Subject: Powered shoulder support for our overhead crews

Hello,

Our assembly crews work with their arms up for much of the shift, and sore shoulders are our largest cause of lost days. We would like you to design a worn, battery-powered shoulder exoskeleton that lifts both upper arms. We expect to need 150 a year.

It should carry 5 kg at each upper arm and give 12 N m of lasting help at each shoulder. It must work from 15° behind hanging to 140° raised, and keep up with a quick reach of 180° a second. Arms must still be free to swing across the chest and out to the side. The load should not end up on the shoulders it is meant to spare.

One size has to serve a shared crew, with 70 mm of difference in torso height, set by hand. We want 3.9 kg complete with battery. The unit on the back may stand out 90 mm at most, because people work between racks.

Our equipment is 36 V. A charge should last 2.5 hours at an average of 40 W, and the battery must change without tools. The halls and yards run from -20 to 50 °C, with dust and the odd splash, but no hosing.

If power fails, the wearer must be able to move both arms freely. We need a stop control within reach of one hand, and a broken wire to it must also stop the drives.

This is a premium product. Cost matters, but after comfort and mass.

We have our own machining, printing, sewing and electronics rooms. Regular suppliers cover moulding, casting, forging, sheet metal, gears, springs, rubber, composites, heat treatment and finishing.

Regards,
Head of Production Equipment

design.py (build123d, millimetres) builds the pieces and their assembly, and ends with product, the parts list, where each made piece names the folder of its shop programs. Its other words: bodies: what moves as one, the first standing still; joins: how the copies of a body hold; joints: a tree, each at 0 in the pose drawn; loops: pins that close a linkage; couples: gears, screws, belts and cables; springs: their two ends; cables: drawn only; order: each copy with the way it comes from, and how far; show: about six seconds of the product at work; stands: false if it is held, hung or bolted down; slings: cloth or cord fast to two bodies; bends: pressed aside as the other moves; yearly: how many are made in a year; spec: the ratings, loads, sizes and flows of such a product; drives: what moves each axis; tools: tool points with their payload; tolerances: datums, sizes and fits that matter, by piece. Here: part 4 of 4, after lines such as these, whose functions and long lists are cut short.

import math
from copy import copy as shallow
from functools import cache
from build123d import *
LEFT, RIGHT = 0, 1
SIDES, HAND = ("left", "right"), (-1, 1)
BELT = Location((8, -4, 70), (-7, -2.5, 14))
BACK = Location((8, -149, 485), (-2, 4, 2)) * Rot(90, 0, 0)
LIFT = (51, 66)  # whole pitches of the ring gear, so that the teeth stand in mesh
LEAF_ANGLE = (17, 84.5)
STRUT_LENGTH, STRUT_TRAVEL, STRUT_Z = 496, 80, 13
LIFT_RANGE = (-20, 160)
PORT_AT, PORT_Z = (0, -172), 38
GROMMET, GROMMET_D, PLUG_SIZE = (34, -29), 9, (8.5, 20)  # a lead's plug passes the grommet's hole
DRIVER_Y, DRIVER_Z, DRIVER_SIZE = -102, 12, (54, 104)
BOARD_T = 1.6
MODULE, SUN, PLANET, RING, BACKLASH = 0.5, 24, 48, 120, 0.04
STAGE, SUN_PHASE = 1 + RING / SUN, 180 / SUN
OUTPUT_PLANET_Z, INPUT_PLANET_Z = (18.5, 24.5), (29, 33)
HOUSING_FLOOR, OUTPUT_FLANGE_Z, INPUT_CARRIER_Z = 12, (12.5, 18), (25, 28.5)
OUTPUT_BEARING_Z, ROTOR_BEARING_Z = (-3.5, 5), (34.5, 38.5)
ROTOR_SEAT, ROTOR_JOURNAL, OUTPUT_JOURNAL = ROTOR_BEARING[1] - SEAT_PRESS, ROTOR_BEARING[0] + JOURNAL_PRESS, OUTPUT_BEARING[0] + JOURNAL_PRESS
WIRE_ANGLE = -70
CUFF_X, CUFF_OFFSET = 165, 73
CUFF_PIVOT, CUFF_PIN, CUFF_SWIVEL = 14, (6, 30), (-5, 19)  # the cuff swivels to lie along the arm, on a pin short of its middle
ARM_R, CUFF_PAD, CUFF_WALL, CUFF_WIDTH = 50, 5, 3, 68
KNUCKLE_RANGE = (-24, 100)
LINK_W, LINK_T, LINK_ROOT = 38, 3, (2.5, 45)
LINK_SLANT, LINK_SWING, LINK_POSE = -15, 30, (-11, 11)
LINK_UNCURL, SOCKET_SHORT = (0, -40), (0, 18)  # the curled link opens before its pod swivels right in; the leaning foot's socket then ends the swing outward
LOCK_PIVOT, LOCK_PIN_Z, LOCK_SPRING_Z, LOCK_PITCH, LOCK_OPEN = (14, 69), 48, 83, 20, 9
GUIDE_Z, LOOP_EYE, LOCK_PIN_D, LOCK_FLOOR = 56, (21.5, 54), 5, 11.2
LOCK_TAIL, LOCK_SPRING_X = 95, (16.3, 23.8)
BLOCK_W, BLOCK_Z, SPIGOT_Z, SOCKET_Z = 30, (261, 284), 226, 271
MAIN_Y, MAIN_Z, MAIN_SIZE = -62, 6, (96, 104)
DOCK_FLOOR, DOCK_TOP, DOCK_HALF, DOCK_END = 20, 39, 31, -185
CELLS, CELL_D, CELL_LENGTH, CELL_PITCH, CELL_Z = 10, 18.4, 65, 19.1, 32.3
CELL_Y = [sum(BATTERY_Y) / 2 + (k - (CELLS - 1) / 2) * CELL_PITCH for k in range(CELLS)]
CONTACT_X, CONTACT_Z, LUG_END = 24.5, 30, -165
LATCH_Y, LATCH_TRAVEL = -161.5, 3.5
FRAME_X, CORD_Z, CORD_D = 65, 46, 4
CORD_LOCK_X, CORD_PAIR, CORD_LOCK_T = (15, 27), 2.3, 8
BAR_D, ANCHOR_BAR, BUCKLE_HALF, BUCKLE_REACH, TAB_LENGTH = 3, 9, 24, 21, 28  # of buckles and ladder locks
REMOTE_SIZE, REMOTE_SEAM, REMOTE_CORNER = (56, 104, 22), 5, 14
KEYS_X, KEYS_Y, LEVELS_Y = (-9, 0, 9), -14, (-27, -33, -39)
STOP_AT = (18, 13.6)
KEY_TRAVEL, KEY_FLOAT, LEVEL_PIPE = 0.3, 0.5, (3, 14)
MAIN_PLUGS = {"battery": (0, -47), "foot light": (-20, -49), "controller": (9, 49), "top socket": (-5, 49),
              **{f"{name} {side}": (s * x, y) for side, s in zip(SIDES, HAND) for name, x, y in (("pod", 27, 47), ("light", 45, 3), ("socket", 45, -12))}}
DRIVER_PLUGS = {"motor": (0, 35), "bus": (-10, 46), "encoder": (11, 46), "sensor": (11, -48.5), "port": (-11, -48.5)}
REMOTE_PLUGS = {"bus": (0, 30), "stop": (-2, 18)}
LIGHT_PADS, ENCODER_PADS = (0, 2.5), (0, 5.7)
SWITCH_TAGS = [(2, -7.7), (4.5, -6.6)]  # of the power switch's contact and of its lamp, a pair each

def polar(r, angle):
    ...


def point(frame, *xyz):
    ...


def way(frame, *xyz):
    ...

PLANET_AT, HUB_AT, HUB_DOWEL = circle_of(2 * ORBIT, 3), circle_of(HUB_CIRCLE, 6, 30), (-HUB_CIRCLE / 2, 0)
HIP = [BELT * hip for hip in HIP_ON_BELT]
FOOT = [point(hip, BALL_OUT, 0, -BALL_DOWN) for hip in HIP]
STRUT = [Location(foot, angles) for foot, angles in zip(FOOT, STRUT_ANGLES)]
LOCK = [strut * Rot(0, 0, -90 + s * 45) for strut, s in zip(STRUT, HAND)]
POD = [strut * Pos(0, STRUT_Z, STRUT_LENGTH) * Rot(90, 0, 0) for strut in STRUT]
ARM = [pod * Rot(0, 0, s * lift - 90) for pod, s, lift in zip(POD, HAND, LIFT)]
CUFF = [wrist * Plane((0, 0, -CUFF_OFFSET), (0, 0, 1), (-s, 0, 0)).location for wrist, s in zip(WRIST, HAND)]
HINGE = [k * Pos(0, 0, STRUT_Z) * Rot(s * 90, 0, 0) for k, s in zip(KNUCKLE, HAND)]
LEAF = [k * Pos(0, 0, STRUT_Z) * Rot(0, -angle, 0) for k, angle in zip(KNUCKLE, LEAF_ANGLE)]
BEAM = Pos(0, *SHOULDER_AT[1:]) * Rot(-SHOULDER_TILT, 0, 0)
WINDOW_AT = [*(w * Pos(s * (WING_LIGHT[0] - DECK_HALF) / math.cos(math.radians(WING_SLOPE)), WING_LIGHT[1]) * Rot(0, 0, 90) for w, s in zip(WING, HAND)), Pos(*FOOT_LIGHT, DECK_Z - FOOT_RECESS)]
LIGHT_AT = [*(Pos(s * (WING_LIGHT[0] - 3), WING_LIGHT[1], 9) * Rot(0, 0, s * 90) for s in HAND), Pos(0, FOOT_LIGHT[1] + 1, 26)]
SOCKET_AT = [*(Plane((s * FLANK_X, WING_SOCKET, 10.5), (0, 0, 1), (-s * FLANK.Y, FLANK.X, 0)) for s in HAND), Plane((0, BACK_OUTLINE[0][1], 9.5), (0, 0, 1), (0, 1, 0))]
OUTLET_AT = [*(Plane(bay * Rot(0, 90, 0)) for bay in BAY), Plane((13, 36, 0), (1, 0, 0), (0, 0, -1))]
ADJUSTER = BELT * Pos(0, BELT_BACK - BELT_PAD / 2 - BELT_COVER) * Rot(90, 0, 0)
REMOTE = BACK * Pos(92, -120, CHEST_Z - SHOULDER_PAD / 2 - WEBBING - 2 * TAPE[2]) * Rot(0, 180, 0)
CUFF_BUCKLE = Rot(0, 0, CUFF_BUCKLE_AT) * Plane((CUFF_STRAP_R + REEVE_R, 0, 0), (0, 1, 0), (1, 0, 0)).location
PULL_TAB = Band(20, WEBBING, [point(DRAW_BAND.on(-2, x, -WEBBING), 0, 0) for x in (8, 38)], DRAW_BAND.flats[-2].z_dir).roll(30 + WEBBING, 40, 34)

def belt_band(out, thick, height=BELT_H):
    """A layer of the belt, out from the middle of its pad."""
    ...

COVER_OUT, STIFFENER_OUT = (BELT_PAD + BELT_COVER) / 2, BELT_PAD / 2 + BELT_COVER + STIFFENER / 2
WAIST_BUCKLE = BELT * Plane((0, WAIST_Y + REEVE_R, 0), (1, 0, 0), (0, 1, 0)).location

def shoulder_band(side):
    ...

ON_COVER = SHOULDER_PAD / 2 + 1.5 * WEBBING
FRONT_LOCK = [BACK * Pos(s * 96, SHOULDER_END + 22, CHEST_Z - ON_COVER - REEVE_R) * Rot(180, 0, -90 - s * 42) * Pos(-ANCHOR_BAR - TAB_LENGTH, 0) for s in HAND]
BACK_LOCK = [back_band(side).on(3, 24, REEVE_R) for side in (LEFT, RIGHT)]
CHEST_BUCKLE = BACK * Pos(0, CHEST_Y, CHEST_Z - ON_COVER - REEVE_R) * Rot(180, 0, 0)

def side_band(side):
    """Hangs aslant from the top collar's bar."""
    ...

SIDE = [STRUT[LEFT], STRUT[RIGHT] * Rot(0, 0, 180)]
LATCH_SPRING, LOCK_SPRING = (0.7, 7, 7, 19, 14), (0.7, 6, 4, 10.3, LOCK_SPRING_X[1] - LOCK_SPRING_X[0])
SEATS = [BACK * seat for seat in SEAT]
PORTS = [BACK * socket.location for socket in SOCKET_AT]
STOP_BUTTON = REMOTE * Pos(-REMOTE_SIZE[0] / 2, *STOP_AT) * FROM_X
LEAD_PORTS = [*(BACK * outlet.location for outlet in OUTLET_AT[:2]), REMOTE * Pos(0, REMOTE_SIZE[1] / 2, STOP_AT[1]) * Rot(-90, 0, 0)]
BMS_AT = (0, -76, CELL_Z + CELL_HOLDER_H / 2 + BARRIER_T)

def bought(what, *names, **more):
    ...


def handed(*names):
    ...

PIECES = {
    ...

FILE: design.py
    **bought("ISO2338 3x18", "Lock pivot"),
    **bought("ISO2338 3x24", "Plug pin"),
    **bought("ISO2338 3x6", "Housing dowel"),
    **bought("ISO2338 6x30", "Cuff pin", finish="stainless steel"),
    **bought("ISO4762 M2x4", "Encoder screw", finish="stainless steel"),
    **bought("ISO4762 M2.5x6", "Driver screw"),
    **bought("ISO4762 M3x10", "Bridge screw"),
    **bought("ISO4762 M3x16", "Holder screw"),
    **bought("ISO4762 M3x30", "Drive bolt"),
    **bought("ISO4762 M4x14", "Hub screw"),
    **bought("ISO7380 M3x8", "Clamp screw", "Guide screw"),
    **bought("ISO7380 M4x12", "Shell screw"),
    **bought("ISO7380 M4x16", "Knuckle screw"),
    **bought("ISO7380 M3x16", "Post screw"),
    **bought("ISO7380 M4x10", "Tongue screw"),
    **bought("ISO10642 M2.5x6", "Cap screw"),
    **bought("ISO10642 M2.5x8", "Collar screw", "Ferrule screw", finish="stainless steel"),
    **bought("ISO10642 M3x8", "Lid screw"),
    **bought("ISO10642 M3x12", "Bracket screw", finish="#c9b577 zinc steel"),
    **bought("TAPPING 2.2x6.5", "Board screw", "Battery screw"),
    **bought("TAPPING 2.2x9.5", "Controller screw"),
    **bought("TAPPING 2.9x9.5", "Case screw", "Dock screw", "Yoke screw"),
}

PER_SIDE = {
    **dict.fromkeys(["Hip webbing", "Holder insert", "Holder screw", "Hinge bush", "Knuckle screw", "Ferrule screw", "Collar screw", "Tongue screw", "Stop buffer", "Output bearing outer",
                     "Output bearing inner", "Rotor bearing outer", "Rotor bearing inner", "Encoder screw", "Bracket insert", "Shell screw"], 2),
    **dict.fromkeys(["Clamp screw", *(f"{stage} planet{part}" for stage in ("Input", "Output") for part in ("", " pin", " bearing outer", " bearing inner"))], 3),
    **dict.fromkeys(["Bracket screw", "Cap screw", "Drive bolt", "Lid screw"], 5),
    "Driver screw": 4, "Shell sleeve": 4, "Hip rivet": 4, "Rivet washer": 4, "Hub screw": 6,
}


def copies(name, count, first=1):
    return [f"{name}-{k}" for k in range(first, first + count)]


def own(side, *names):
    """The copies of these pieces on one side."""
    return [copy for name in names for copy in copies(name, PER_SIDE.get(name, 1), 1 + side * PER_SIDE.get(name, 1))]


def put(what, frame=None, toward=(0, 0, 1), travel=60):
    what = [what] if isinstance(what, str) else what
    return {"put": what, "from": way(frame, *toward), "travel": travel} if frame else {"put": what}


def threaded(*what):
    return [{"put": [copy], "in_place": "threaded"} for copy in what]


def via(body, frame, at, toward):
    return [body, point(frame, *at), way(frame, *toward).normalized()]


def cable(d, *through, finish="black rubber"):
    return {"d": d, "finish": finish, "through": list(through)}


def lead(d, body, frame, *stops, finish="black rubber"):
    """A cable that stays on one body: (point, direction) pairs in one frame."""
    return cable(d, *(via(body, frame, at, toward) for at, toward in stops), finish=finish)


PX, NX, PY, NY, PZ, NZ = (1, 0, 0), (-1, 0, 0), (0, 1, 0), (0, -1, 0), (0, 0, 1), (0, 0, -1)
bodies = {"trunk": ["Belt pad-1"], "latch": ["Battery latch-1"],
          "battery": ["Battery tray-1", "Battery lid-1", *copies("Battery screw", 4), *copies("Cell", CELLS), *copies("Cell strip", CELLS - 1), *copies("Cell tab", 2),
                      *copies("Cell ring", CELLS), *copies("Cell holder", 2), "Cell barrier-1", *copies("Pack pad", 2),
                      "Protection board-1", *copies("Battery contact", 2), "Power switch-1", "Power button-1", "Switch ring-1"]}
joints = [{"name": "battery latch", "type": "slide", "on": "trunk", "moves": "latch", "at": point(BACK, 0, LATCH_Y, 32), "axis": way(BACK, *NZ), "range": [0, LATCH_TRAVEL]},
          {"name": "battery", "type": "slide", "on": "trunk", "moves": "battery", "at": point(BACK, 0, -60, 32), "axis": way(BACK, *PY), "range": [0, 140], "comes_out": True,
           "after": {"battery latch": LATCH_TRAVEL}, "holds_by": ["Battery latch-1", "Battery tray-1"]}]
for k, (name, x) in enumerate(zip(("Left key", "Mode key", "Right key"), KEYS_X), 1):
    bodies[name.lower()] = [f"{name}-1", f"Key plunger-{k}"]
    joints.append({"name": name.lower(), "type": "slide", "on": "trunk", "moves": name.lower(), "at": point(REMOTE, x, KEYS_Y, REMOTE_SIZE[2] - 1), "axis": way(REMOTE, *NZ),
                   "range": [0, KEY_TRAVEL], "holds_by": [f"Key plunger-{k}", f"Key switch-{k}"]})
springs = [{"copy": "Latch spring-1", "from": ["trunk", point(BACK, 0, LATCH_Y, DOCK_FLOOR)], "to": ["latch", point(BACK, 0, LATCH_Y, DOCK_FLOOR + LATCH_SPRING[4])]}]
# Sliders, adjuster pieces and top collars are threaded on their webbing
# Inserts are knurled and heat-set
joins = [*([a + "-1", b + "-1", "sew"] for a, b in (
             ("Belt cover", "Belt pad"), ("Centre webbing", "Belt cover"), ("Adjuster centre", "Centre webbing"), ("Loop tape", "Right shoulder cover"))),
         *([f"{name} strap-{k}", f"{name} buckle{half}-1", "tie"] for name in ("Waist", "Chest") for k, half in ((1, " plug"), (2, ""))),
         *([f"Lead plug-{k}", f"Lead socket-{k}", "press"] for k in (1, 2)), ["Controller plug-1", "Controller socket-1", "press"],
         ["Side strap tail-1", "Top collar-2", "sew"], ["Back pad-1", "Back yoke-1", "glue"], ["Hook tape-1", "Controller back-1", "glue"], ["Crossbar-1", "Back cover-1", "glue"],
         *([piece, "Protection board-1", "glue"] for piece in ("Cell barrier-1", *copies("Pack pad", 2))),
         *([piece, "Back cover-1", "glue"] for piece in copies("Light window", 3) + copies("Strap eye", 2)),
         *([insert, "Back cover-1", "press"] for insert in copies("Bracket insert", 4) + copies("Bridge insert", 4)),
         *([contact, "Dock block-1", "glue"] for contact in copies("Dock contact", 2)),
         *([contact, "Battery tray-1", "glue"] for contact in copies("Battery contact", 2)),
         *([piece, holder, "glue"] for holder in copies("Cell holder", 2) for piece in ("Battery tray-1", "Cell barrier-1", *copies("Cell", CELLS))),
         *([ring, cell, "glue"] for ring, cell in zip(copies("Cell ring", CELLS), copies("Cell", CELLS))),
         *([f"Cell strip-{k}", f"Cell-{k + step}", "weld"] for k in range(1, CELLS) for step in (0, 1)),
         ["Cell tab-1", "Cell-1", "weld"], ["Cell tab-2", f"Cell-{CELLS}", "weld"],
         *([pipe, "Controller front-1", "glue"] for pipe in copies("Level light pipe", 9)),
         *([switch, "Controller board-1", "solder"] for switch in copies("Key switch", 3)), ["Thermal fuse-1", "Main board-1", "solder"]]
loops, couples, slings, drives, tools, cables, limb_groups, limb_steps, belt_steps, harness_steps = [], [], [], [], [], [], [], [], [], []


def add_buckle(name, on, frame, socket, plug, strap):
    """The plug pulls out of its socket, and takes its strap along."""
    bodies[name] = [plug]
    joints.append({"name": name, "type": "slide", "on": on, "moves": name, "at": frame.position, "axis": way(frame, *NX), "range": [0, BUCKLE_REACH], "comes_out": True, "holds_by": [plug, socket]})
    slings.append([strap, on, name])


def add_limb(side):
    """Bodies, joints, joins and order of assembly of one side."""
    n, s, hand = SIDES[side], HAND[side], SIDES[side].capitalize()
    pod, arm, strut, lock, leaf, cuff, hip, seat = POD[side], ARM[side], STRUT[side], LOCK[side], LEAF[side], CUFF[side], HIP[side], SEATS[side]
    axis, link, holder, cap, pad = way(pod, *PZ), f"{hand} link-1", f"{hand} foot holder-1", f"{hand} socket cap-1", f"{hand} shoulder pad-1"

    def mine(*names):
        return own(side, *names)

    def one(name):
        return mine(name)[0]

    def fit(name, frame=None, toward=PZ, travel=60):
        return put(mine(name), frame, toward, travel)

    def bearing(name, k, toward=PZ):
        return put([mine(name + " outer")[k], mine(name + " inner")[k]], pod, toward)

    def group(name, *steps):
        limb_groups.append({"group": f"{n} {name}", "steps": list(steps)})

    bodies[f"{n} foot"] = mine("Ball stud", "Foot ferrule", "Ferrule screw", "Ferrule core", "Lower tube", "Guide plug", "Plug pin")
    bodies[f"{n} pod"] = [f"{hand} side strap-1", *mine(
        "Spine", "Lock collar", "Lock pivot", "Lock spring", "Guide insert", "Guide screw", "Upper tube", "Top collar", "Collar screw", "Side ladder lock", "Strut fitting",
        "Sensor socket", "Tongue screw", "Inner shell", "Shell screw", "Pod grommet", "Blind grommet", "Outer shell", "Light pipe", "Shell post", "Post screw", "Round cap",
        "Cap screw", "Driver board", "Driver screw", "Thermal pad", "Bearing housing", "Stop buffer", "Snap ring", "Output bearing outer", "Ring gear", "Drive bolt",
        "Motor housing", "Rotor bearing outer", "Motor stator", "Encoder board", "Encoder screw", "Motor lid", "Lid screw", "Knuckle", "Knuckle screw", "Hinge pin", "Hinge clip",
        "Pod socket", "Pod socket ring", "Post insert", "Pod cable tie", "Boss seal", "Shell sleeve", "Housing dowel")]
    bodies[f"{n} lock"] = mine("Lock lever", "Lock pin")
    bodies[f"{n} link"] = [link, *mine("Hinge leaf", "Link clamp", "Clamp screw", "Hinge bush")]
    bodies[f"{n} arm"] = mine("Output carrier", "Output bearing inner", "Bearing spacer", "Output planet pin", "Output planet bearing inner", "Encoder rod",
                              "Output encoder magnet", "Lever hub", "Hub screw", "Hub dowel", "Lever tube", "Lever end", "Cuff pin")
    bodies[f"{n} cuff"] = mine("Cuff shell", "Cuff pad", "Cuff strap", "Cuff draw strap", "Cuff buckle", "Pull tab", "Tab patch")
    bodies[f"{n} carrier"] = mine("Input carrier", "Output sun", "Input planet pin", "Input planet bearing inner")
    bodies[f"{n} rotor"] = mine("Rotor shaft", "Rotor bearing inner", "Rotor shim", "Rotor hub", "Motor rotor", "Rotor encoder magnet")

    root, uncurl = point(seat, LINK_ROOT[1], 0, LINK_T / 2), LINK_UNCURL[side]
    joints.extend([
        {"name": f"{n} A1 foot", "type": "ball", "on": "trunk", "moves": f"{n} foot", "at": FOOT[side], "axis": way(strut, *PZ),
         "range": {"tilt": [-20, 20], "lean": [-20, 20], "turn": sorted(s * (LEAF_ANGLE[side] + uncurl - end) for end in (KNUCKLE_RANGE[0], KNUCKLE_RANGE[1] - SOCKET_SHORT[side]))},
         "holds_by": "load", **({"after": {f"{n} A2 link": uncurl}} if uncurl else {})},
        {"name": f"{n} strut length", "type": "slide", "on": f"{n} foot", "moves": f"{n} pod", "at": point(strut, 0, 0, GUIDE_Z), "axis": way(strut, *PZ),
         "range": [0, STRUT_TRAVEL], "after": {f"{n} length lock": LOCK_OPEN}, "holds_by": mine("Lock pin", "Lower tube")},
        {"name": f"{n} length lock", "type": "hinge", "on": f"{n} pod", "moves": f"{n} lock", "at": point(lock, LOCK_PIVOT[0], 0, LOCK_PIVOT[1]), "axis": way(lock, *NY), "range": [0, LOCK_OPEN]},
        {"name": f"{n} A2 link", "type": "hinge", "on": "trunk", "moves": f"{n} link", "at": root, "axis": (root - FOOT[side]).normalized() * s,
         "range": [end * LINK_SWING - LINK_POSE[side] for end in HAND], "flexes": link},
        {"name": f"{n} A4 shoulder lift", "type": "hinge", "on": f"{n} pod", "moves": f"{n} arm", "at": point(pod, 0, 0, 4), "axis": axis * s, "range": [end - LIFT[side] for end in LIFT_RANGE]},
        {"name": f"{n} cuff swivel", "type": "hinge", "on": f"{n} arm", "moves": f"{n} cuff", "at": point(cuff, CUFF_OFFSET, 0, s * CUFF_PIVOT), "axis": way(cuff, 0, s, 0),
         "range": list(CUFF_SWIVEL), "holds_by": "load"},
        {"name": f"{n} carrier", "type": "hinge", "on": f"{n} pod", "moves": f"{n} carrier", "at": point(pod, 0, 0, INPUT_CARRIER_Z[0]), "axis": axis * s},
        {"name": f"{n} rotor", "type": "hinge", "on": f"{n} pod", "moves": f"{n} rotor", "at": point(pod, 0, 0, ROTOR_BEARING_Z[1]), "axis": axis * s}])
    add_buckle(f"{n} cuff buckle", f"{n} cuff", cuff * CUFF_BUCKLE, *mine("Cuff buckle", "Cuff buckle plug", "Cuff draw strap"))
    # A3 closes the linkage of strut, pod and link
    loops.append({"name": f"{n} A3 knuckle", "between": [f"{n} link", f"{n} pod"], "at": HINGE[side].position, "axis": way(HINGE[side], *PZ)})
    for stage, carrier, drive, sun, follows, z in (("Output", f"{n} arm", f"{n} A4 shoulder lift", "Output sun", f"{n} carrier", OUTPUT_PLANET_Z),
                                                   ("Input", f"{n} carrier", f"{n} carrier", "Rotor shaft", f"{n} rotor", INPUT_PLANET_Z)):
        couples.append({"follows": follows, "drive": drive, "ratio": STAGE, "between": [one(sun), one(f"{stage} planet")], "planet": True})
        for k, (planet, outer) in enumerate(zip(mine(f"{stage} planet"), mine(f"{stage} planet bearing outer"))):
            name = f"{n} {stage.lower()} planet {k + 1}"
            bodies[name] = [planet, outer]
            joints.append({"name": name, "type": "hinge", "on": carrier, "moves": name, "at": point(arm, *PLANET_AT[k], sum(z) / 2), "axis": axis * s})
            couples.append({"follows": name, "drive": drive, "ratio": -RING / PLANET, "between": [planet, one("Ring gear")], "planet": True})
            joins.extend([[outer, planet, "press"], [mine(f"{stage} planet bearing inner")[k], mine(f"{stage} planet pin")[k], "press"]])
    # 0.37 N m x 36 x 0.9 lasting: 8 W in the winding, which warm the closed pod by 30 K; the driver limits the peak,
    # and below 70 degrees of lift it limits all torque to 12 N m x sin(lift) / sin(70), so that the pod isn't tipped back
    drives.append({"joint": f"{n} A4 shoulder lift", "by": mine("Motor stator", "Motor rotor"), "rated": 12, "peak": 20, "speed": 200, "brake": False})
    tools.append({"on": one("Cuff pad"), "at": point(cuff, ARM_R, 0, 0), "payload_kg": 5})
    springs.append({"copy": one("Lock spring"), "from": [f"{n} pod", point(lock, LOCK_SPRING_X[0], 0, LOCK_SPRING_Z)],
                    "to": [f"{n} lock", point(lock, LOCK_SPRING_X[1], 0, LOCK_SPRING_Z)]})

    # Bearing seats and the output sun's spline take retaining compound.
    # The ball stud and the screws in metal take thread lock; those that touch the PC-ABS shells have a nylon patch instead.
    for kind, pairs in {
        "press": [("Output bearing outer", "Bearing housing"), ("Output bearing inner", "Output carrier"), ("Rotor bearing outer", "Motor housing"), ("Rotor bearing inner", "Rotor shaft"),
                  ("Rotor hub", "Rotor shaft"), ("Input planet pin", "Input carrier"), ("Output planet pin", "Output carrier"),
                  ("Housing dowel", "Spine"), ("Shell sleeve", "Inner shell"), ("Cuff pin", "Lever end"),
                  ("Encoder rod", "Output carrier"), ("Hub dowel", "Output carrier"), ("Hinge bush", "Hinge leaf"), ("Guide plug", "Lower tube"),
                  ("Plug pin", "Guide plug"), ("Guide insert", "Lock collar"), ("Post insert", "Outer shell")],
        "glue": [("Motor stator", "Motor housing"), ("Motor rotor", "Rotor hub"), ("Rotor encoder magnet", "Rotor hub"), ("Output encoder magnet", "Encoder rod"),
                 ("Stop buffer", "Bearing housing"), ("Thermal pad", "Spine"), ("Light pipe", "Outer shell"), ("Upper tube", "Strut fitting"), ("Lock collar", "Upper tube"), ("Lever tube", "Lever hub"),
                 ("Lever end", "Lever tube"), ("Cuff pad", "Cuff shell"), ("Lock pin", "Lock lever"), ("Lock pivot", "Lock collar"), ("Output sun", "Input carrier")],
        "sew": [("Cuff strap", "Cuff shell"), ("Cuff draw strap", "Cuff shell"), ("Pull tab", "Cuff draw strap"), ("Adjuster frame", "Frame webbing"),
                ("Tab patch", "Pull tab"), ("Belt panel", "Belt stiffener"),
                ("Frame webbing", "Belt stiffener"), ("Hip webbing", "Belt stiffener"), ("Back lock tab", "Back ladder lock"), ("Front lock tab", "Front ladder lock")],
        "tie": [("Cuff strap", "Cuff buckle"), ("Cuff draw strap", "Cuff buckle plug")],
    }.items():
        joins.extend([copy, one(host), kind] for name, host in pairs for copy in mine(name))
    joins.extend([insert, holder, "press"] for insert in mine("Holder insert"))
    lifter, front, back, cover, hanging = (f"{hand} {name}-1" for name in ("lifter strap", "front strap", "back strap", "shoulder cover", "side strap"))
    joins.extend([strap, one(bar), "tie"] for strap, bar in ((lifter, "Link bracket"), (front, "Front ladder lock"), (back, "Back ladder lock")))
    joins.extend([a, b, "sew"] for a, b in (
        *((piece, "Belt cover-1") for piece in (front, back, *mine("Belt stiffener", "Waist strap"))),
        *((piece, cover) for piece in (pad, lifter, "Back yoke-1", *mine("Chest strap", "Front lock tab"))),
        (one("Back lock tab"), "Back yoke-1"), (back, "Mesh back-1"), (hanging, one("Top collar")), (one("Side ladder lock"), hanging)))

    # Each bearing is pressed into its planet by the outer ring, then onto its pin by the inner ring
    planets = {stage: [f"@{n} {stage.lower()} planet {k}" for k in (1, 2, 3)] for stage in ("Input", "Output")}
    for stage in planets:
        for k, planet in enumerate(mine(f"{stage} planet")):
            group(f"{stage.lower()} planet {k + 1}", put(planet), bearing(f"{stage} planet bearing", k))
    group("rotor", fit("Rotor hub"), fit("Motor rotor", pod), fit("Rotor encoder magnet", pod))
    group("lid", fit("Motor lid"), fit("Encoder board", pod, NZ), fit("Encoder screw", pod, NZ))
    group("motor", fit("Motor housing"), fit("Motor stator", pod), bearing("Rotor bearing", 0), bearing("Rotor bearing", 1), fit("Rotor shaft", pod, NZ),
          fit("Rotor shim", pod), put(f"@{n} rotor", pod), put(f"@{n} lid", pod), fit("Lid screw", pod))
    group("input stage", fit("Input carrier"), fit("Output sun", pod, NZ), fit("Input planet pin", pod), *(put(planet, pod) for planet in planets["Input"]))
    group("output stage", fit("Output carrier"), fit("Hub dowel", pod, NZ), fit("Output planet pin", pod), fit("Encoder rod", pod, NZ),
          fit("Output encoder magnet", pod), *(put(planet, pod) for planet in planets["Output"]))
    group("spine", fit("Spine"), fit("Housing dowel", pod))
    group("inner shell", fit("Inner shell"), fit("Shell sleeve", pod), fit("Pod grommet", pod, NZ), fit("Blind grommet", pod, NZ), fit("Pod cable tie", pod))
    group("outer shell", fit("Outer shell"), fit("Light pipe", pod), fit("Post insert", pod, NZ), fit("Pod socket", pod), fit("Pod socket ring", pod, NZ), fit("Shell post", pod, NZ))
    group("lever", fit("Lever hub"), fit("Lever tube", arm, PX), fit("Lever end", arm, PX), fit("Cuff shell", arm, PX), fit("Cuff pin", cuff, PY, 40),
          fit("Cuff pad", arm, PX, 100), put(mine("Cuff buckle", "Cuff buckle plug"), cuff * CUFF_BUCKLE), *threaded(*mine("Cuff strap", "Cuff draw strap")), fit("Pull tab", cuff, PY),
          fit("Tab patch", cuff * PULL_TAB.on(1, 0), NZ))
    group("rocker", fit("Lock lever"), fit("Lock pin", lock, NX))
    group("lower strut", fit("Lower tube"), fit("Guide plug", strut), fit("Plug pin", lock, PY), fit("Lock collar", strut, NZ, 90), fit("Guide insert", lock, NX), fit("Guide screw", lock, NX),
          fit("Lock spring", lock, PX), put(f"@{n} rocker", lock, PX), fit("Lock pivot", lock, PY), fit("Ferrule core", strut, NZ), fit("Foot ferrule", strut, NZ),
          fit("Ferrule screw", lock, (0, -s, 0)), fit("Ball stud", strut, NZ))
    group("pod", fit("Bearing housing"), fit("Stop buffer", pod, NZ), fit("Snap ring", pod), bearing("Output bearing", 0, NZ), fit("Bearing spacer", pod), bearing("Output bearing", 1),
          put(f"@{n} output stage", pod), fit("Ring gear", pod), put(f"@{n} input stage", pod), put(f"@{n} motor", pod), put(f"@{n} spine", pod, NZ), fit("Drive bolt", pod, NZ),
          fit("Thermal pad", pod), fit("Driver board", pod), fit("Driver screw", pod), fit("Strut fitting", pod), fit("Tongue screw", pod, NZ),
          fit("Sensor socket", pod), fit("Boss seal", pod, NZ), put(f"@{n} inner shell", pod, NZ), fit("Shell screw", pod, NZ), fit("Knuckle", pod, NZ), fit("Knuckle screw", pod, NZ),
          put(f"@{n} outer shell", pod), fit("Post screw", pod, NZ), fit("Round cap", pod), fit("Cap screw", pod), fit("Top collar", strut, NZ), fit("Collar screw", strut, NY),
          fit("Upper tube", strut, NZ), put(f"@{n} lower strut", strut, NZ, 140), put(f"@{n} lever", pod, NZ), fit("Hub screw", pod, NZ), *threaded(hanging),
          fit("Side ladder lock", SIDE[side] * side_band(side).on(2, 0), PX, 120))
    group("link", fit("Hinge leaf"), put(mine("Hinge bush")[0], HINGE[side]), put(mine("Hinge bush")[1], HINGE[side], NZ), put(link, leaf, PZ, 20), fit("Link clamp", leaf), fit("Clamp screw", leaf))
    belt_steps.extend([
        fit("Belt stiffener", BELT, (s, -1, 0)), fit("Belt panel", BELT, (s, -1, 0)),
        put(holder, hip, PX), fit("Rivet washer", hip, NX), fit("Hip rivet", hip, PX), fit("Holder insert", hip, (0, -s, 0), 20),
        fit("Adjuster frame", ADJUSTER), fit("Cord lock", ADJUSTER), *threaded(*mine("Frame webbing", "Hip webbing"))])
    harness_steps.extend([
        *threaded(cover, pad), fit("Front ladder lock", FRONT_LOCK[side]), *threaded(one("Front lock tab"), front),
        fit("Back ladder lock", BACK_LOCK[side]), *threaded(one("Back lock tab"), back)])
    limb_steps.extend([
        put(f"@{n} link", seat), fit("Link bracket", seat), fit("Bracket screw", seat), *threaded(lifter),
        {"put": [f"@{n} pod"], "turn": {"at": FOOT[side], "axis": axis, "angle": -s * 10}, "path": [way(hip, 0, -s * 20, 0), way(hip, 150, 0, 0)]},
        put(cap, hip, (0, -s, 0), 30), fit("Holder screw", hip, (0, -s, 0), 30), fit("Hinge pin", HINGE[side]), fit("Hinge clip", HINGE[side], NX, 8)])


add_limb(LEFT)
add_limb(RIGHT)
add_buckle("waist buckle", "trunk", WAIST_BUCKLE, "Waist buckle-1", "Waist buckle plug-1", "Waist strap-1")
add_buckle("chest buckle", "trunk", CHEST_BUCKLE, "Chest buckle-1", "Chest buckle plug-1", "Chest strap-1")
bodies["right pod"].append("Side strap tail-1")

# Pads and belt cover are laid on and sewn
# Each pod and the back unit are closed with a finished lead hanging from a split grommet; these three leads are plugged in last.
# Leads of sockets in a cover or shell have a loop, so that they are plugged in while it stands open.
order = [
    *limb_groups,
    # The cells are welded and wired in a jig, where both ends lie open, and go into the tray as one pack
    {"group": "cell pack", "steps": [
        put(copies("Cell holder", 2)), put(copies("Cell", CELLS), BACK, PX, 80), put(copies("Cell ring", CELLS)[::2], BACK, PX), put(copies("Cell ring", CELLS)[1::2], BACK, NX),
        put(copies("Cell strip", CELLS - 1)[::2], BACK, PX), put(copies("Cell strip", CELLS - 1)[1::2] + copies("Cell tab", 2), BACK, NX),
        put("Cell barrier-1", BACK), put("Protection board-1", BACK), put(copies("Pack pad", 2), BACK)]},
    {"group": "battery", "steps": [
        put("Battery tray-1"), put(copies("Battery contact", 2), BACK, NY), put("@cell pack", BACK),
        {"group": "battery lid", "steps": [put("Battery lid-1"), put(["Power switch-1", "Power button-1"], BACK), put("Switch ring-1", BACK, NZ)]},
        put("@battery lid", BACK), put(copies("Battery screw", 4), BACK, NZ)]},
    {"group": "dock", "steps": [put("Dock block-1"), put(copies("Dock contact", 2), BACK, PY), put("Battery latch-1", BACK, NZ), put("Latch spring-1", BACK, NZ)]},
    {"group": "cover", "steps": [
        put("Back cover-1"), put(copies("Bracket insert", 4), SEATS[RIGHT]), put(copies("Bridge insert", 4), BACK), put("Shoulder beam-1", BACK * BEAM, NZ),
        *(step for k in range(3) for step in (put(f"Light window-{k + 1}", BACK * WINDOW_AT[k]), put(f"Service socket-{k + 1}", PORTS[k]),
                                              {"put": [f"Socket ring-{k + 1}"], "path": [way(PORTS[k], 0, 0, -10), way(BACK, 0, 0, -40)]})),
        put(copies("Dock grommet", 2), BACK),
        put("Crossbar-1", BACK, NY), put(copies("Strap eye", 2), BACK, NY), put("@dock", BACK), put(copies("Dock screw", 2), BACK, NZ)]},
    {"group": "back unit", "steps": [
        put("Back base-1"), *(step for k in range(2) for step in (put(f"Lead socket-{k + 1}", LEAD_PORTS[k], NZ, 10), put(f"Lead socket ring-{k + 1}", LEAD_PORTS[k]))),
        put("Back grommet-1", BACK, NZ), put("Back cable tie-1", BACK), {"group": "main board", "steps": [put("Main board-1"), put("Thermal fuse-1", BACK)]},
        put("@main board", BACK), put(copies("Light board", 3), BACK), put(copies("Board screw", 10), BACK),
        {"put": ["@cover"], "path": [way(BACK * BEAM, 0, 0, 15), way(BACK, 0, 0, 60)]},
        put(copies("Case screw", 8), BACK, NZ), put("Battery bridge-1", BACK), put(copies("Bridge screw", 4), BACK)]},

    {"group": "controller", "steps": [
        put("Controller front-1"), put("Stop button-1", STOP_BUTTON), {"put": ["Button ring-1"], "path": [way(REMOTE, 15, 0, 0), way(REMOTE, 0, 0, -40)]},
        {"put": ["Controller socket-1"], "path": [way(REMOTE, 0, -10, 0), way(REMOTE, 0, 0, -40)]}, put("Lead socket ring-3", REMOTE, PY),
        put(copies("Level light pipe", 9), REMOTE), put(["Left key-1", "Mode key-1", "Right key-1"], REMOTE, NZ),
        {"group": "key board", "steps": [put("Controller board-1"), *(put([f"Key switch-{k}", f"Key plunger-{k}"], REMOTE) for k in (1, 2, 3))]},
        put("@key board", REMOTE, NZ), put("Controller back-1", REMOTE, NZ), put(copies("Controller screw", 4), REMOTE, NZ)]},
    put("Belt cover-1"), put("Adjuster centre-1", ADJUSTER), *belt_steps, put(["Waist buckle-1", "Waist buckle plug-1"], BELT, PY), *threaded("Centre webbing-1", *copies("Waist strap", 2)),
    put("Mesh back-1", BELT), put("Back yoke-1", BACK, PY), *harness_steps, *threaded("Belt pad-1"), put("Back pad-1", BACK, NZ),
    put(["Chest buckle-1", "Chest buckle plug-1"], BACK, NZ), *threaded(*copies("Chest strap", 2)), put(["Loop tape-1", "Hook tape-1"], REMOTE),
    put("@back unit", BACK, PZ, 100), put(copies("Yoke washer", 4), BACK, NZ), put(copies("Yoke screw", 4), BACK, NZ),
    *limb_steps, *threaded("Side strap tail-1"), put("@controller", REMOTE),
    *(put(plug, port, PZ, 10) for plug, port in zip([*copies("Lead plug", 2), "Controller plug-1"], LEAD_PORTS)),
    {**put("@battery", BACK, PY, 220), "aside": {"Battery latch-1": way(BACK, 0, 0, -3)}},
]

# Rails
#   BAT    36 V (30 to 42), 15 A fuse: ten cells, protection board (switched by the power switch, whose lamp it feeds), two contacts, main board J1 and its 10 A fuse;
#          the battery is charged off the body, through the same contacts
#   DRIVE  36 V, 6.4 A peak: two high-side switches in series on the main board, one held on by the stop loop and one by its controller; one plugged lead to each driver board;
#          above 44 V the main board's chopper burns what the motors give back and the battery refuses; a thermal fuse lies beside its resistors and in series with them,
#          and once it has blown, the main controller opens the first switch and shuts both gate drivers down
#   5 V    0.5 A: main board's step-down, for the controller, three light boards and three service sockets
#   12 V   0.5 A: each driver board's step-down, for its gate drivers
#   3.3 V  0.3 A: a regulator on the main board, on each driver board and on the controller board
# Loads
#   each motor, 0.2 N m/A, 1.9 A rated and limited to 3.2 A: three half bridges on its driver board, three phase leads; its thermistor's twin lead shares the encoder plug
#   each pair of encoders: SPI from the driver board, one lead of seven cores; each pod's two sockets: four cores and a plug on the driver board each
#   keys, level lamps and stop button: controller cable (5 V, CAN, stop loop) to main board J4; there are no brakes and no fans
# Stop button, two openers
#   the first passes 8 mA from the main board back to its second switch, so that a break or a short to ground stops the drives; the main controller reads
#   that loop and pulses its feed to find a short to 5 V, and proves each switch alone at power-up
#   the second is read in the hand controller and sent over CAN: it, a disagreement or a lost message opens the first switch and shuts both gate drivers down
ORANGE_CORD, RED_WIRE = "#ff6a1e plastic", "#c8281e plastic"
# Each pod lead is 205 long from plug to grommet, so that it stays slack when its link is taut. Its bow: two stops from the link's seat, one from the pod
LEAD_ON_LINK = ([((77, -4, -3), (1, -0.2, 0.3)), ((108, -19, -7), (1, -1, -1))], [((86, 6, 0), (1, 1, 0)), ((93, 25, -9), (-0.2, 1, -0.9))])
LEAD_ON_POD = (((55, -21, -39), (-1, -0.3, 0.1)), ((-67, -26, -27), (1, -0.2, -0.3)))


def main_plug(name, toward):
    x, y = MAIN_PLUGS[name]
    return (x, MAIN_Y + y, MAIN_Z + BOARD_T + 2.4), toward


def driver_plug(name, height, toward=NZ, aside=0):
    x, y = DRIVER_PLUGS[name]
    return (x + aside, DRIVER_Y + y, DRIVER_Z + BOARD_T + height), toward


def along(band, edge, lift=0, first=0, last=None):
    """Points and directions along a band, part of the way across it and lifted off its middle plane."""
    return [(a[0] * (1 - edge) + b[0] * edge + a[1] * lift, flat.x_dir) for run, flat in zip(band.sections(), band.flats) for a, b in run][first:last]


def wire_battery():
    z, (front, rear), tab = BMS_AT[2] + 2.5, (BMS_AT[1] + 50, BMS_AT[1] - 50), CELL_LENGTH / 2 + 1
    cables.extend([
        lead(1.6, "battery", BACK, ((-tab, CELL_Y[0], CELL_Z), PZ), ((-tab, CELL_Y[0], 39), PZ), ((-27, CELL_Y[0], z), PX), ((-18, rear, z), PY)),
        lead(1.6, "battery", BACK, ((-tab, CELL_Y[-1], CELL_Z), PZ), ((-tab, CELL_Y[-1], 39), PZ), ((-27, CELL_Y[-1], z), PX), ((-16, 16, z), NY), ((-16, front, z), NY), finish=RED_WIRE)])
    for k, cell in enumerate(CELL_Y[:-1]):
        s, y = HAND[1 - k % 2], cell + CELL_PITCH / 2
        end = ((s * 22, rear, z), PY) if y < rear else ((s * (20 - k), front, z), NY) if y > front else None
        turn = [((s * (20 - k), y - 5, z), NY)] * (y > front)
        cables.append(lead(0.8, "battery", BACK, ((s * 33.1, y, 34), PZ), ((s * 33.1, y, 41), PZ), ((s * 27, y, z), (-s, 0, 0)), *turn, *[end] * bool(end), finish="white plastic"))


def wire_side(side):
    n, s, pod, body = SIDES[side], HAND[side], POD[side], f"{SIDES[side]} pod"
    x, pole, inward, grommet = s * CONTACT_X, ("black rubber", RED_WIRE)[side], (-s, 0, 0), (-s * GROMMET[0], GROMMET[1])
    outlet, socket = OUTLET_AT[side], SOCKET_AT[side]
    cables.extend([
        lead(1.6, "battery", BACK, ((s * 10, BMS_AT[1] - 50, 45), NY), ((x, -143, 43.7), NY), ((x, -150, 35), NZ), ((x, -155, 29.6), NY), finish=pole),
        lead(1.6, "trunk", BACK, ((x, -171, CONTACT_Z), NY), ((x, -177, 24), NZ), ((x, -177, 18), NZ), ((x, -170, 11), PY), ((s * 1.5, -125, 10), PY), main_plug("battery", PY), finish=pole),
        *(lead(1, "trunk", BACK, (point(LIGHT_AT[side], pad, LIGHT_PADS[1], BOARD_T + 0.5), inward), main_plug(f"light {n}", inward), finish=colour)
          for pad, colour in ((-1.8, RED_WIRE), (1.8, "black rubber"))),
        lead(1, "trunk", BACK, (point(LIGHT_AT[2], -s * 1.8, LIGHT_PADS[1]), NZ), ((-s, -185, 15), (0, 1, -0.6)), ((-8 - s, -158, 7), PY), main_plug("foot light", PY), finish=pole),
        *(lead(1, "trunk", REMOTE, ((-14, STOP_AT[0] + s * y, STOP_AT[1]), PX), ((REMOTE_PLUGS["stop"][0], STOP_AT[0] + s * y, REMOTE_SEAM + BOARD_T + 2.4), PX), finish=pole) for y in (0.6, 3.1)),
        *(lead(1, "battery", BACK, ((s * tag, y, 46.5), NY), ((s * tag, BMS_AT[1] + 50, 43.4), NY), finish=pole) for tag, y in SWITCH_TAGS),
        lead(2.2, "trunk", BACK, (socket.from_local_coords((0, 0, -11)), -socket.z_dir), ((s * 76, -70, 12), PY), ((s * 74, -42, 12), PY), ((s * 66, -34, 12), inward),
             ((s * 58, -42, 12), NY), ((s * 58, -64, 11), NY), main_plug(f"socket {n}", inward)),
        lead(3, "trunk", BACK, main_plug(f"pod {n}", PY), ((s * 40, 1, 11), (s, 0.2, 0)), (outlet.from_local_coords((0, 0, -11)), outlet.z_dir)),
        cable(4, via("trunk", LEAD_PORTS[side], (0, 0, 3 + PLUG_SIZE[1]), PZ),
              *(via(f"{n} link", SEATS[side], *stop) for stop in LEAD_ON_LINK[side]),
              via(body, pod, *LEAD_ON_POD[side]), via(body, pod, (*grommet, -2), PZ), via(body, pod, (*grommet, 20), PZ),
              via(body, pod, (-s * 17 - 5, -46, 38), (s, -0.8, 0)), via(body, pod, *driver_plug("bus", 9))),
        *(lead(1.3, body, pod, ((0.6 * k, -31, 48.5), NY), ((0.6 * k, -42, 48.5), NY), driver_plug("motor", 20, aside=k), driver_plug("motor", 9, aside=k)) for k in (-3, 0, 3)),
        lead(1, body, pod, ((3.3, -31, 48.5), NY), ((3.3, -40, 48.5), NY), driver_plug("encoder", 4, aside=-3)),
        lead(2.4, body, pod, *(((*polar(r, WIRE_ANGLE), z), (*polar(1, WIRE_ANGLE), 0)) for r, z in ((6, 52.5), (17, 52.5), (25, 51.8), (38, 51.8))), driver_plug("encoder", 4)),
        lead(2.2, body, pod, ((0, SOCKET_Z + 4 - STRUT_LENGTH, STRUT_Z + 8), PY), ((0, -208, STRUT_Z + 8), PY), ((11, -175, 18), PY), driver_plug("sensor", 2.4, PY)),
        lead(2.2, body, pod, ((*PORT_AT, PORT_Z - 11), NZ), ((-8, PORT_AT[1], 20), NX), ((-27, -156, 28), PY), ((-27, -132, 36), PY), ((-20, -125, 36), PX), ((-13, -132, 36), NY),
             ((-12, -156, 30), NY), ((-11, -164, 23), NZ), driver_plug("port", 2.4, PY)),
        # pull loop of the length lock with its sleeve, and piping of the shoulder pad
        lead(2.5, f"{n} lock", LOCK[side] * Pos(LOOP_EYE[0], 0, LOOP_EYE[1]), ((0, 5, 0), NY), ((0, -5, 0), NY), ((2, -14, -12), NZ), ((4, -12, -38), (0.2, 0.2, -1)), ((7, 0, -52), PY),
             ((4, 12, -38), (-0.2, 0.2, 1)), ((2, 14, -12), PZ), ((0, 5, 0), NY), finish=ORANGE_CORD),
        lead(4, f"{n} lock", LOCK[side] * Pos(LOOP_EYE[0], 0, LOOP_EYE[1]), ((2, s * 14, -12), NZ), ((4, s * 12, -38), (0.2, -0.2 * s, -1))),
        lead(5, "trunk", BACK, *along(shoulder_band(side), 0.5 - s * 0.54), finish="#f0481e plastic")])
    # the belt's cord is looped through the hip plate; both its ends run through frame, centre and cord lock, and hang below the webbing
    corner, runs = belt_band(STIFFENER_OUT + 3.5, CORD_D), []
    for z in (CORD_Z, -CORD_Z):
        middle, normal = corner.across(corner.bends[2 - side], 0.5)[0]
        pair, down = math.copysign(CORD_PAIR, z), (0, -z, 0)
        runs.append([via("trunk", HIP[side], (4, s * 39, 0.7 * z), (0, 0, z)), via("trunk", HIP[side], (4, s * 30, z), (0, -s, 0)), via("trunk", HIP[side], (4, -s * 31, z), (0, -s, 0)),
                     via("trunk", BELT, (middle.X, middle.Y, z), (-s * abs(normal.Y), -abs(normal.X), 0)),
                     *(via("trunk", ADJUSTER, (s * x, y, height), toward) for x, y, height, toward in (
                         (70, z, 4.7, inward), (15, z, 4.7, inward), (8, 0.7 * z, 2.6, down), (7.5, 0.2 * z, 3.5, down),
                         *((x, pair, CORD_LOCK_T / 2, (s, 0, 0)) for x in (13, CORD_LOCK_X[1])), (33.5 + pair, -10, 3, NY), (33.5 + pair, -40, 3, NY)))])
    cables.append(cable(CORD_D, *runs[0], *([on, at, -toward] for on, at, toward in reversed(runs[1])), finish=ORANGE_CORD))


wire_battery()
wire_side(LEFT)
wire_side(RIGHT)
cables += [
    lead(2.2, "trunk", BACK, (SOCKET_AT[2].from_local_coords((0, 0, -11)), NY), ((-5, 28, 15.5), (-0.5, -1, 0)), ((-14, 22, 16), NX), ((-31, 22, 16), NX), ((-38, 14, 16), NY), ((-32, 7, 14), PX), ((-16, 5, 14), PX),
         main_plug("top socket", NY)),
    cable(4, *(via("trunk", BACK, *stop) for stop in (main_plug("controller", PY), ((13, 12, 15.8), PY), ((13, 24, 15.8), PY), ((13, 36, 4.2), NZ), ((13, 36, -6), NZ),
                                                      *along(shoulder_band(RIGHT), 0.8, ON_COVER + 1.5, 3, 5))),
          via("trunk", LEAD_PORTS[2], (0, 0, 3 + PLUG_SIZE[1]), NZ)),
    lead(2.4, "trunk", REMOTE, ((0, 41, STOP_AT[1]), NY), ((12, 26, 16), NY), ((5, 6, 16), NY), ((13, -2, 16), PX), ((21, 6, 15), PY), ((13, 34, 10), PY), ((7, 40, 9), NX),
         ((*REMOTE_PLUGS["bus"], 10), NY)),
]

product = {
    "name": "Powered shoulder exoskeleton",
    "yearly": 150,
    "pieces": PIECES, "bodies": bodies, "joins": joins, "joints": joints, "loops": loops, "couples": couples, "springs": springs, "slings": slings,
    # swivelled right in, lever and cuff press the cloth of the shoulder strap aside
    "bends": [[f"{cover}-1", f"{piece}-{k}"] for k, cover in enumerate(handed("shoulder cover"), 1) for piece in ("Cuff shell", "Cuff pin", "Lever end", "Lever tube")],
    "drives": drives, "tools": tools, "cables": cables, "order": order,
    "show": [{"move": {"left A4 shoulder lift": -35, "right A4 shoulder lift": -50}, "seconds": 1.2},
             {"light": True, "seconds": 0.3},
             {"move": {"left A4 shoulder lift": 95, "right A4 shoulder lift": 80}, "seconds": 1.6},
             {"move": {"left A2 link": 12, "right A2 link": -22, "left A1 foot.turn": -18, "right A1 foot.turn": 20, "left A4 shoulder lift": 40,
                       "left cuff swivel": 15, "right cuff swivel": 15}, "seconds": 1.4},
             {"move": {"left A2 link": 0, "right A2 link": 0, "left A1 foot.turn": 0, "right A1 foot.turn": 0, "left A4 shoulder lift": 0, "right A4 shoulder lift": 0,
                       "left cuff swivel": 0, "right cuff swivel": 0}, "seconds": 1.5}],
    "stands": False,
    "tolerances": {"Output carrier": {"features": [{"at": [OUTPUT_JOURNAL / 2, 0, OUTPUT_BEARING_Z[1]], "size": [-0.009, 0.006], "ra": 0.8}]}},  # fine-turned for the 6806 bearings
    "spec": {"grams": 3900, "volts": 36, "watts": 40, "run_hours": 2.5, "celsius": [-20, 50],
             "loads": [{"joint": drive["joint"], "newton_metres": drive["rated"]} for drive in drives]},
}
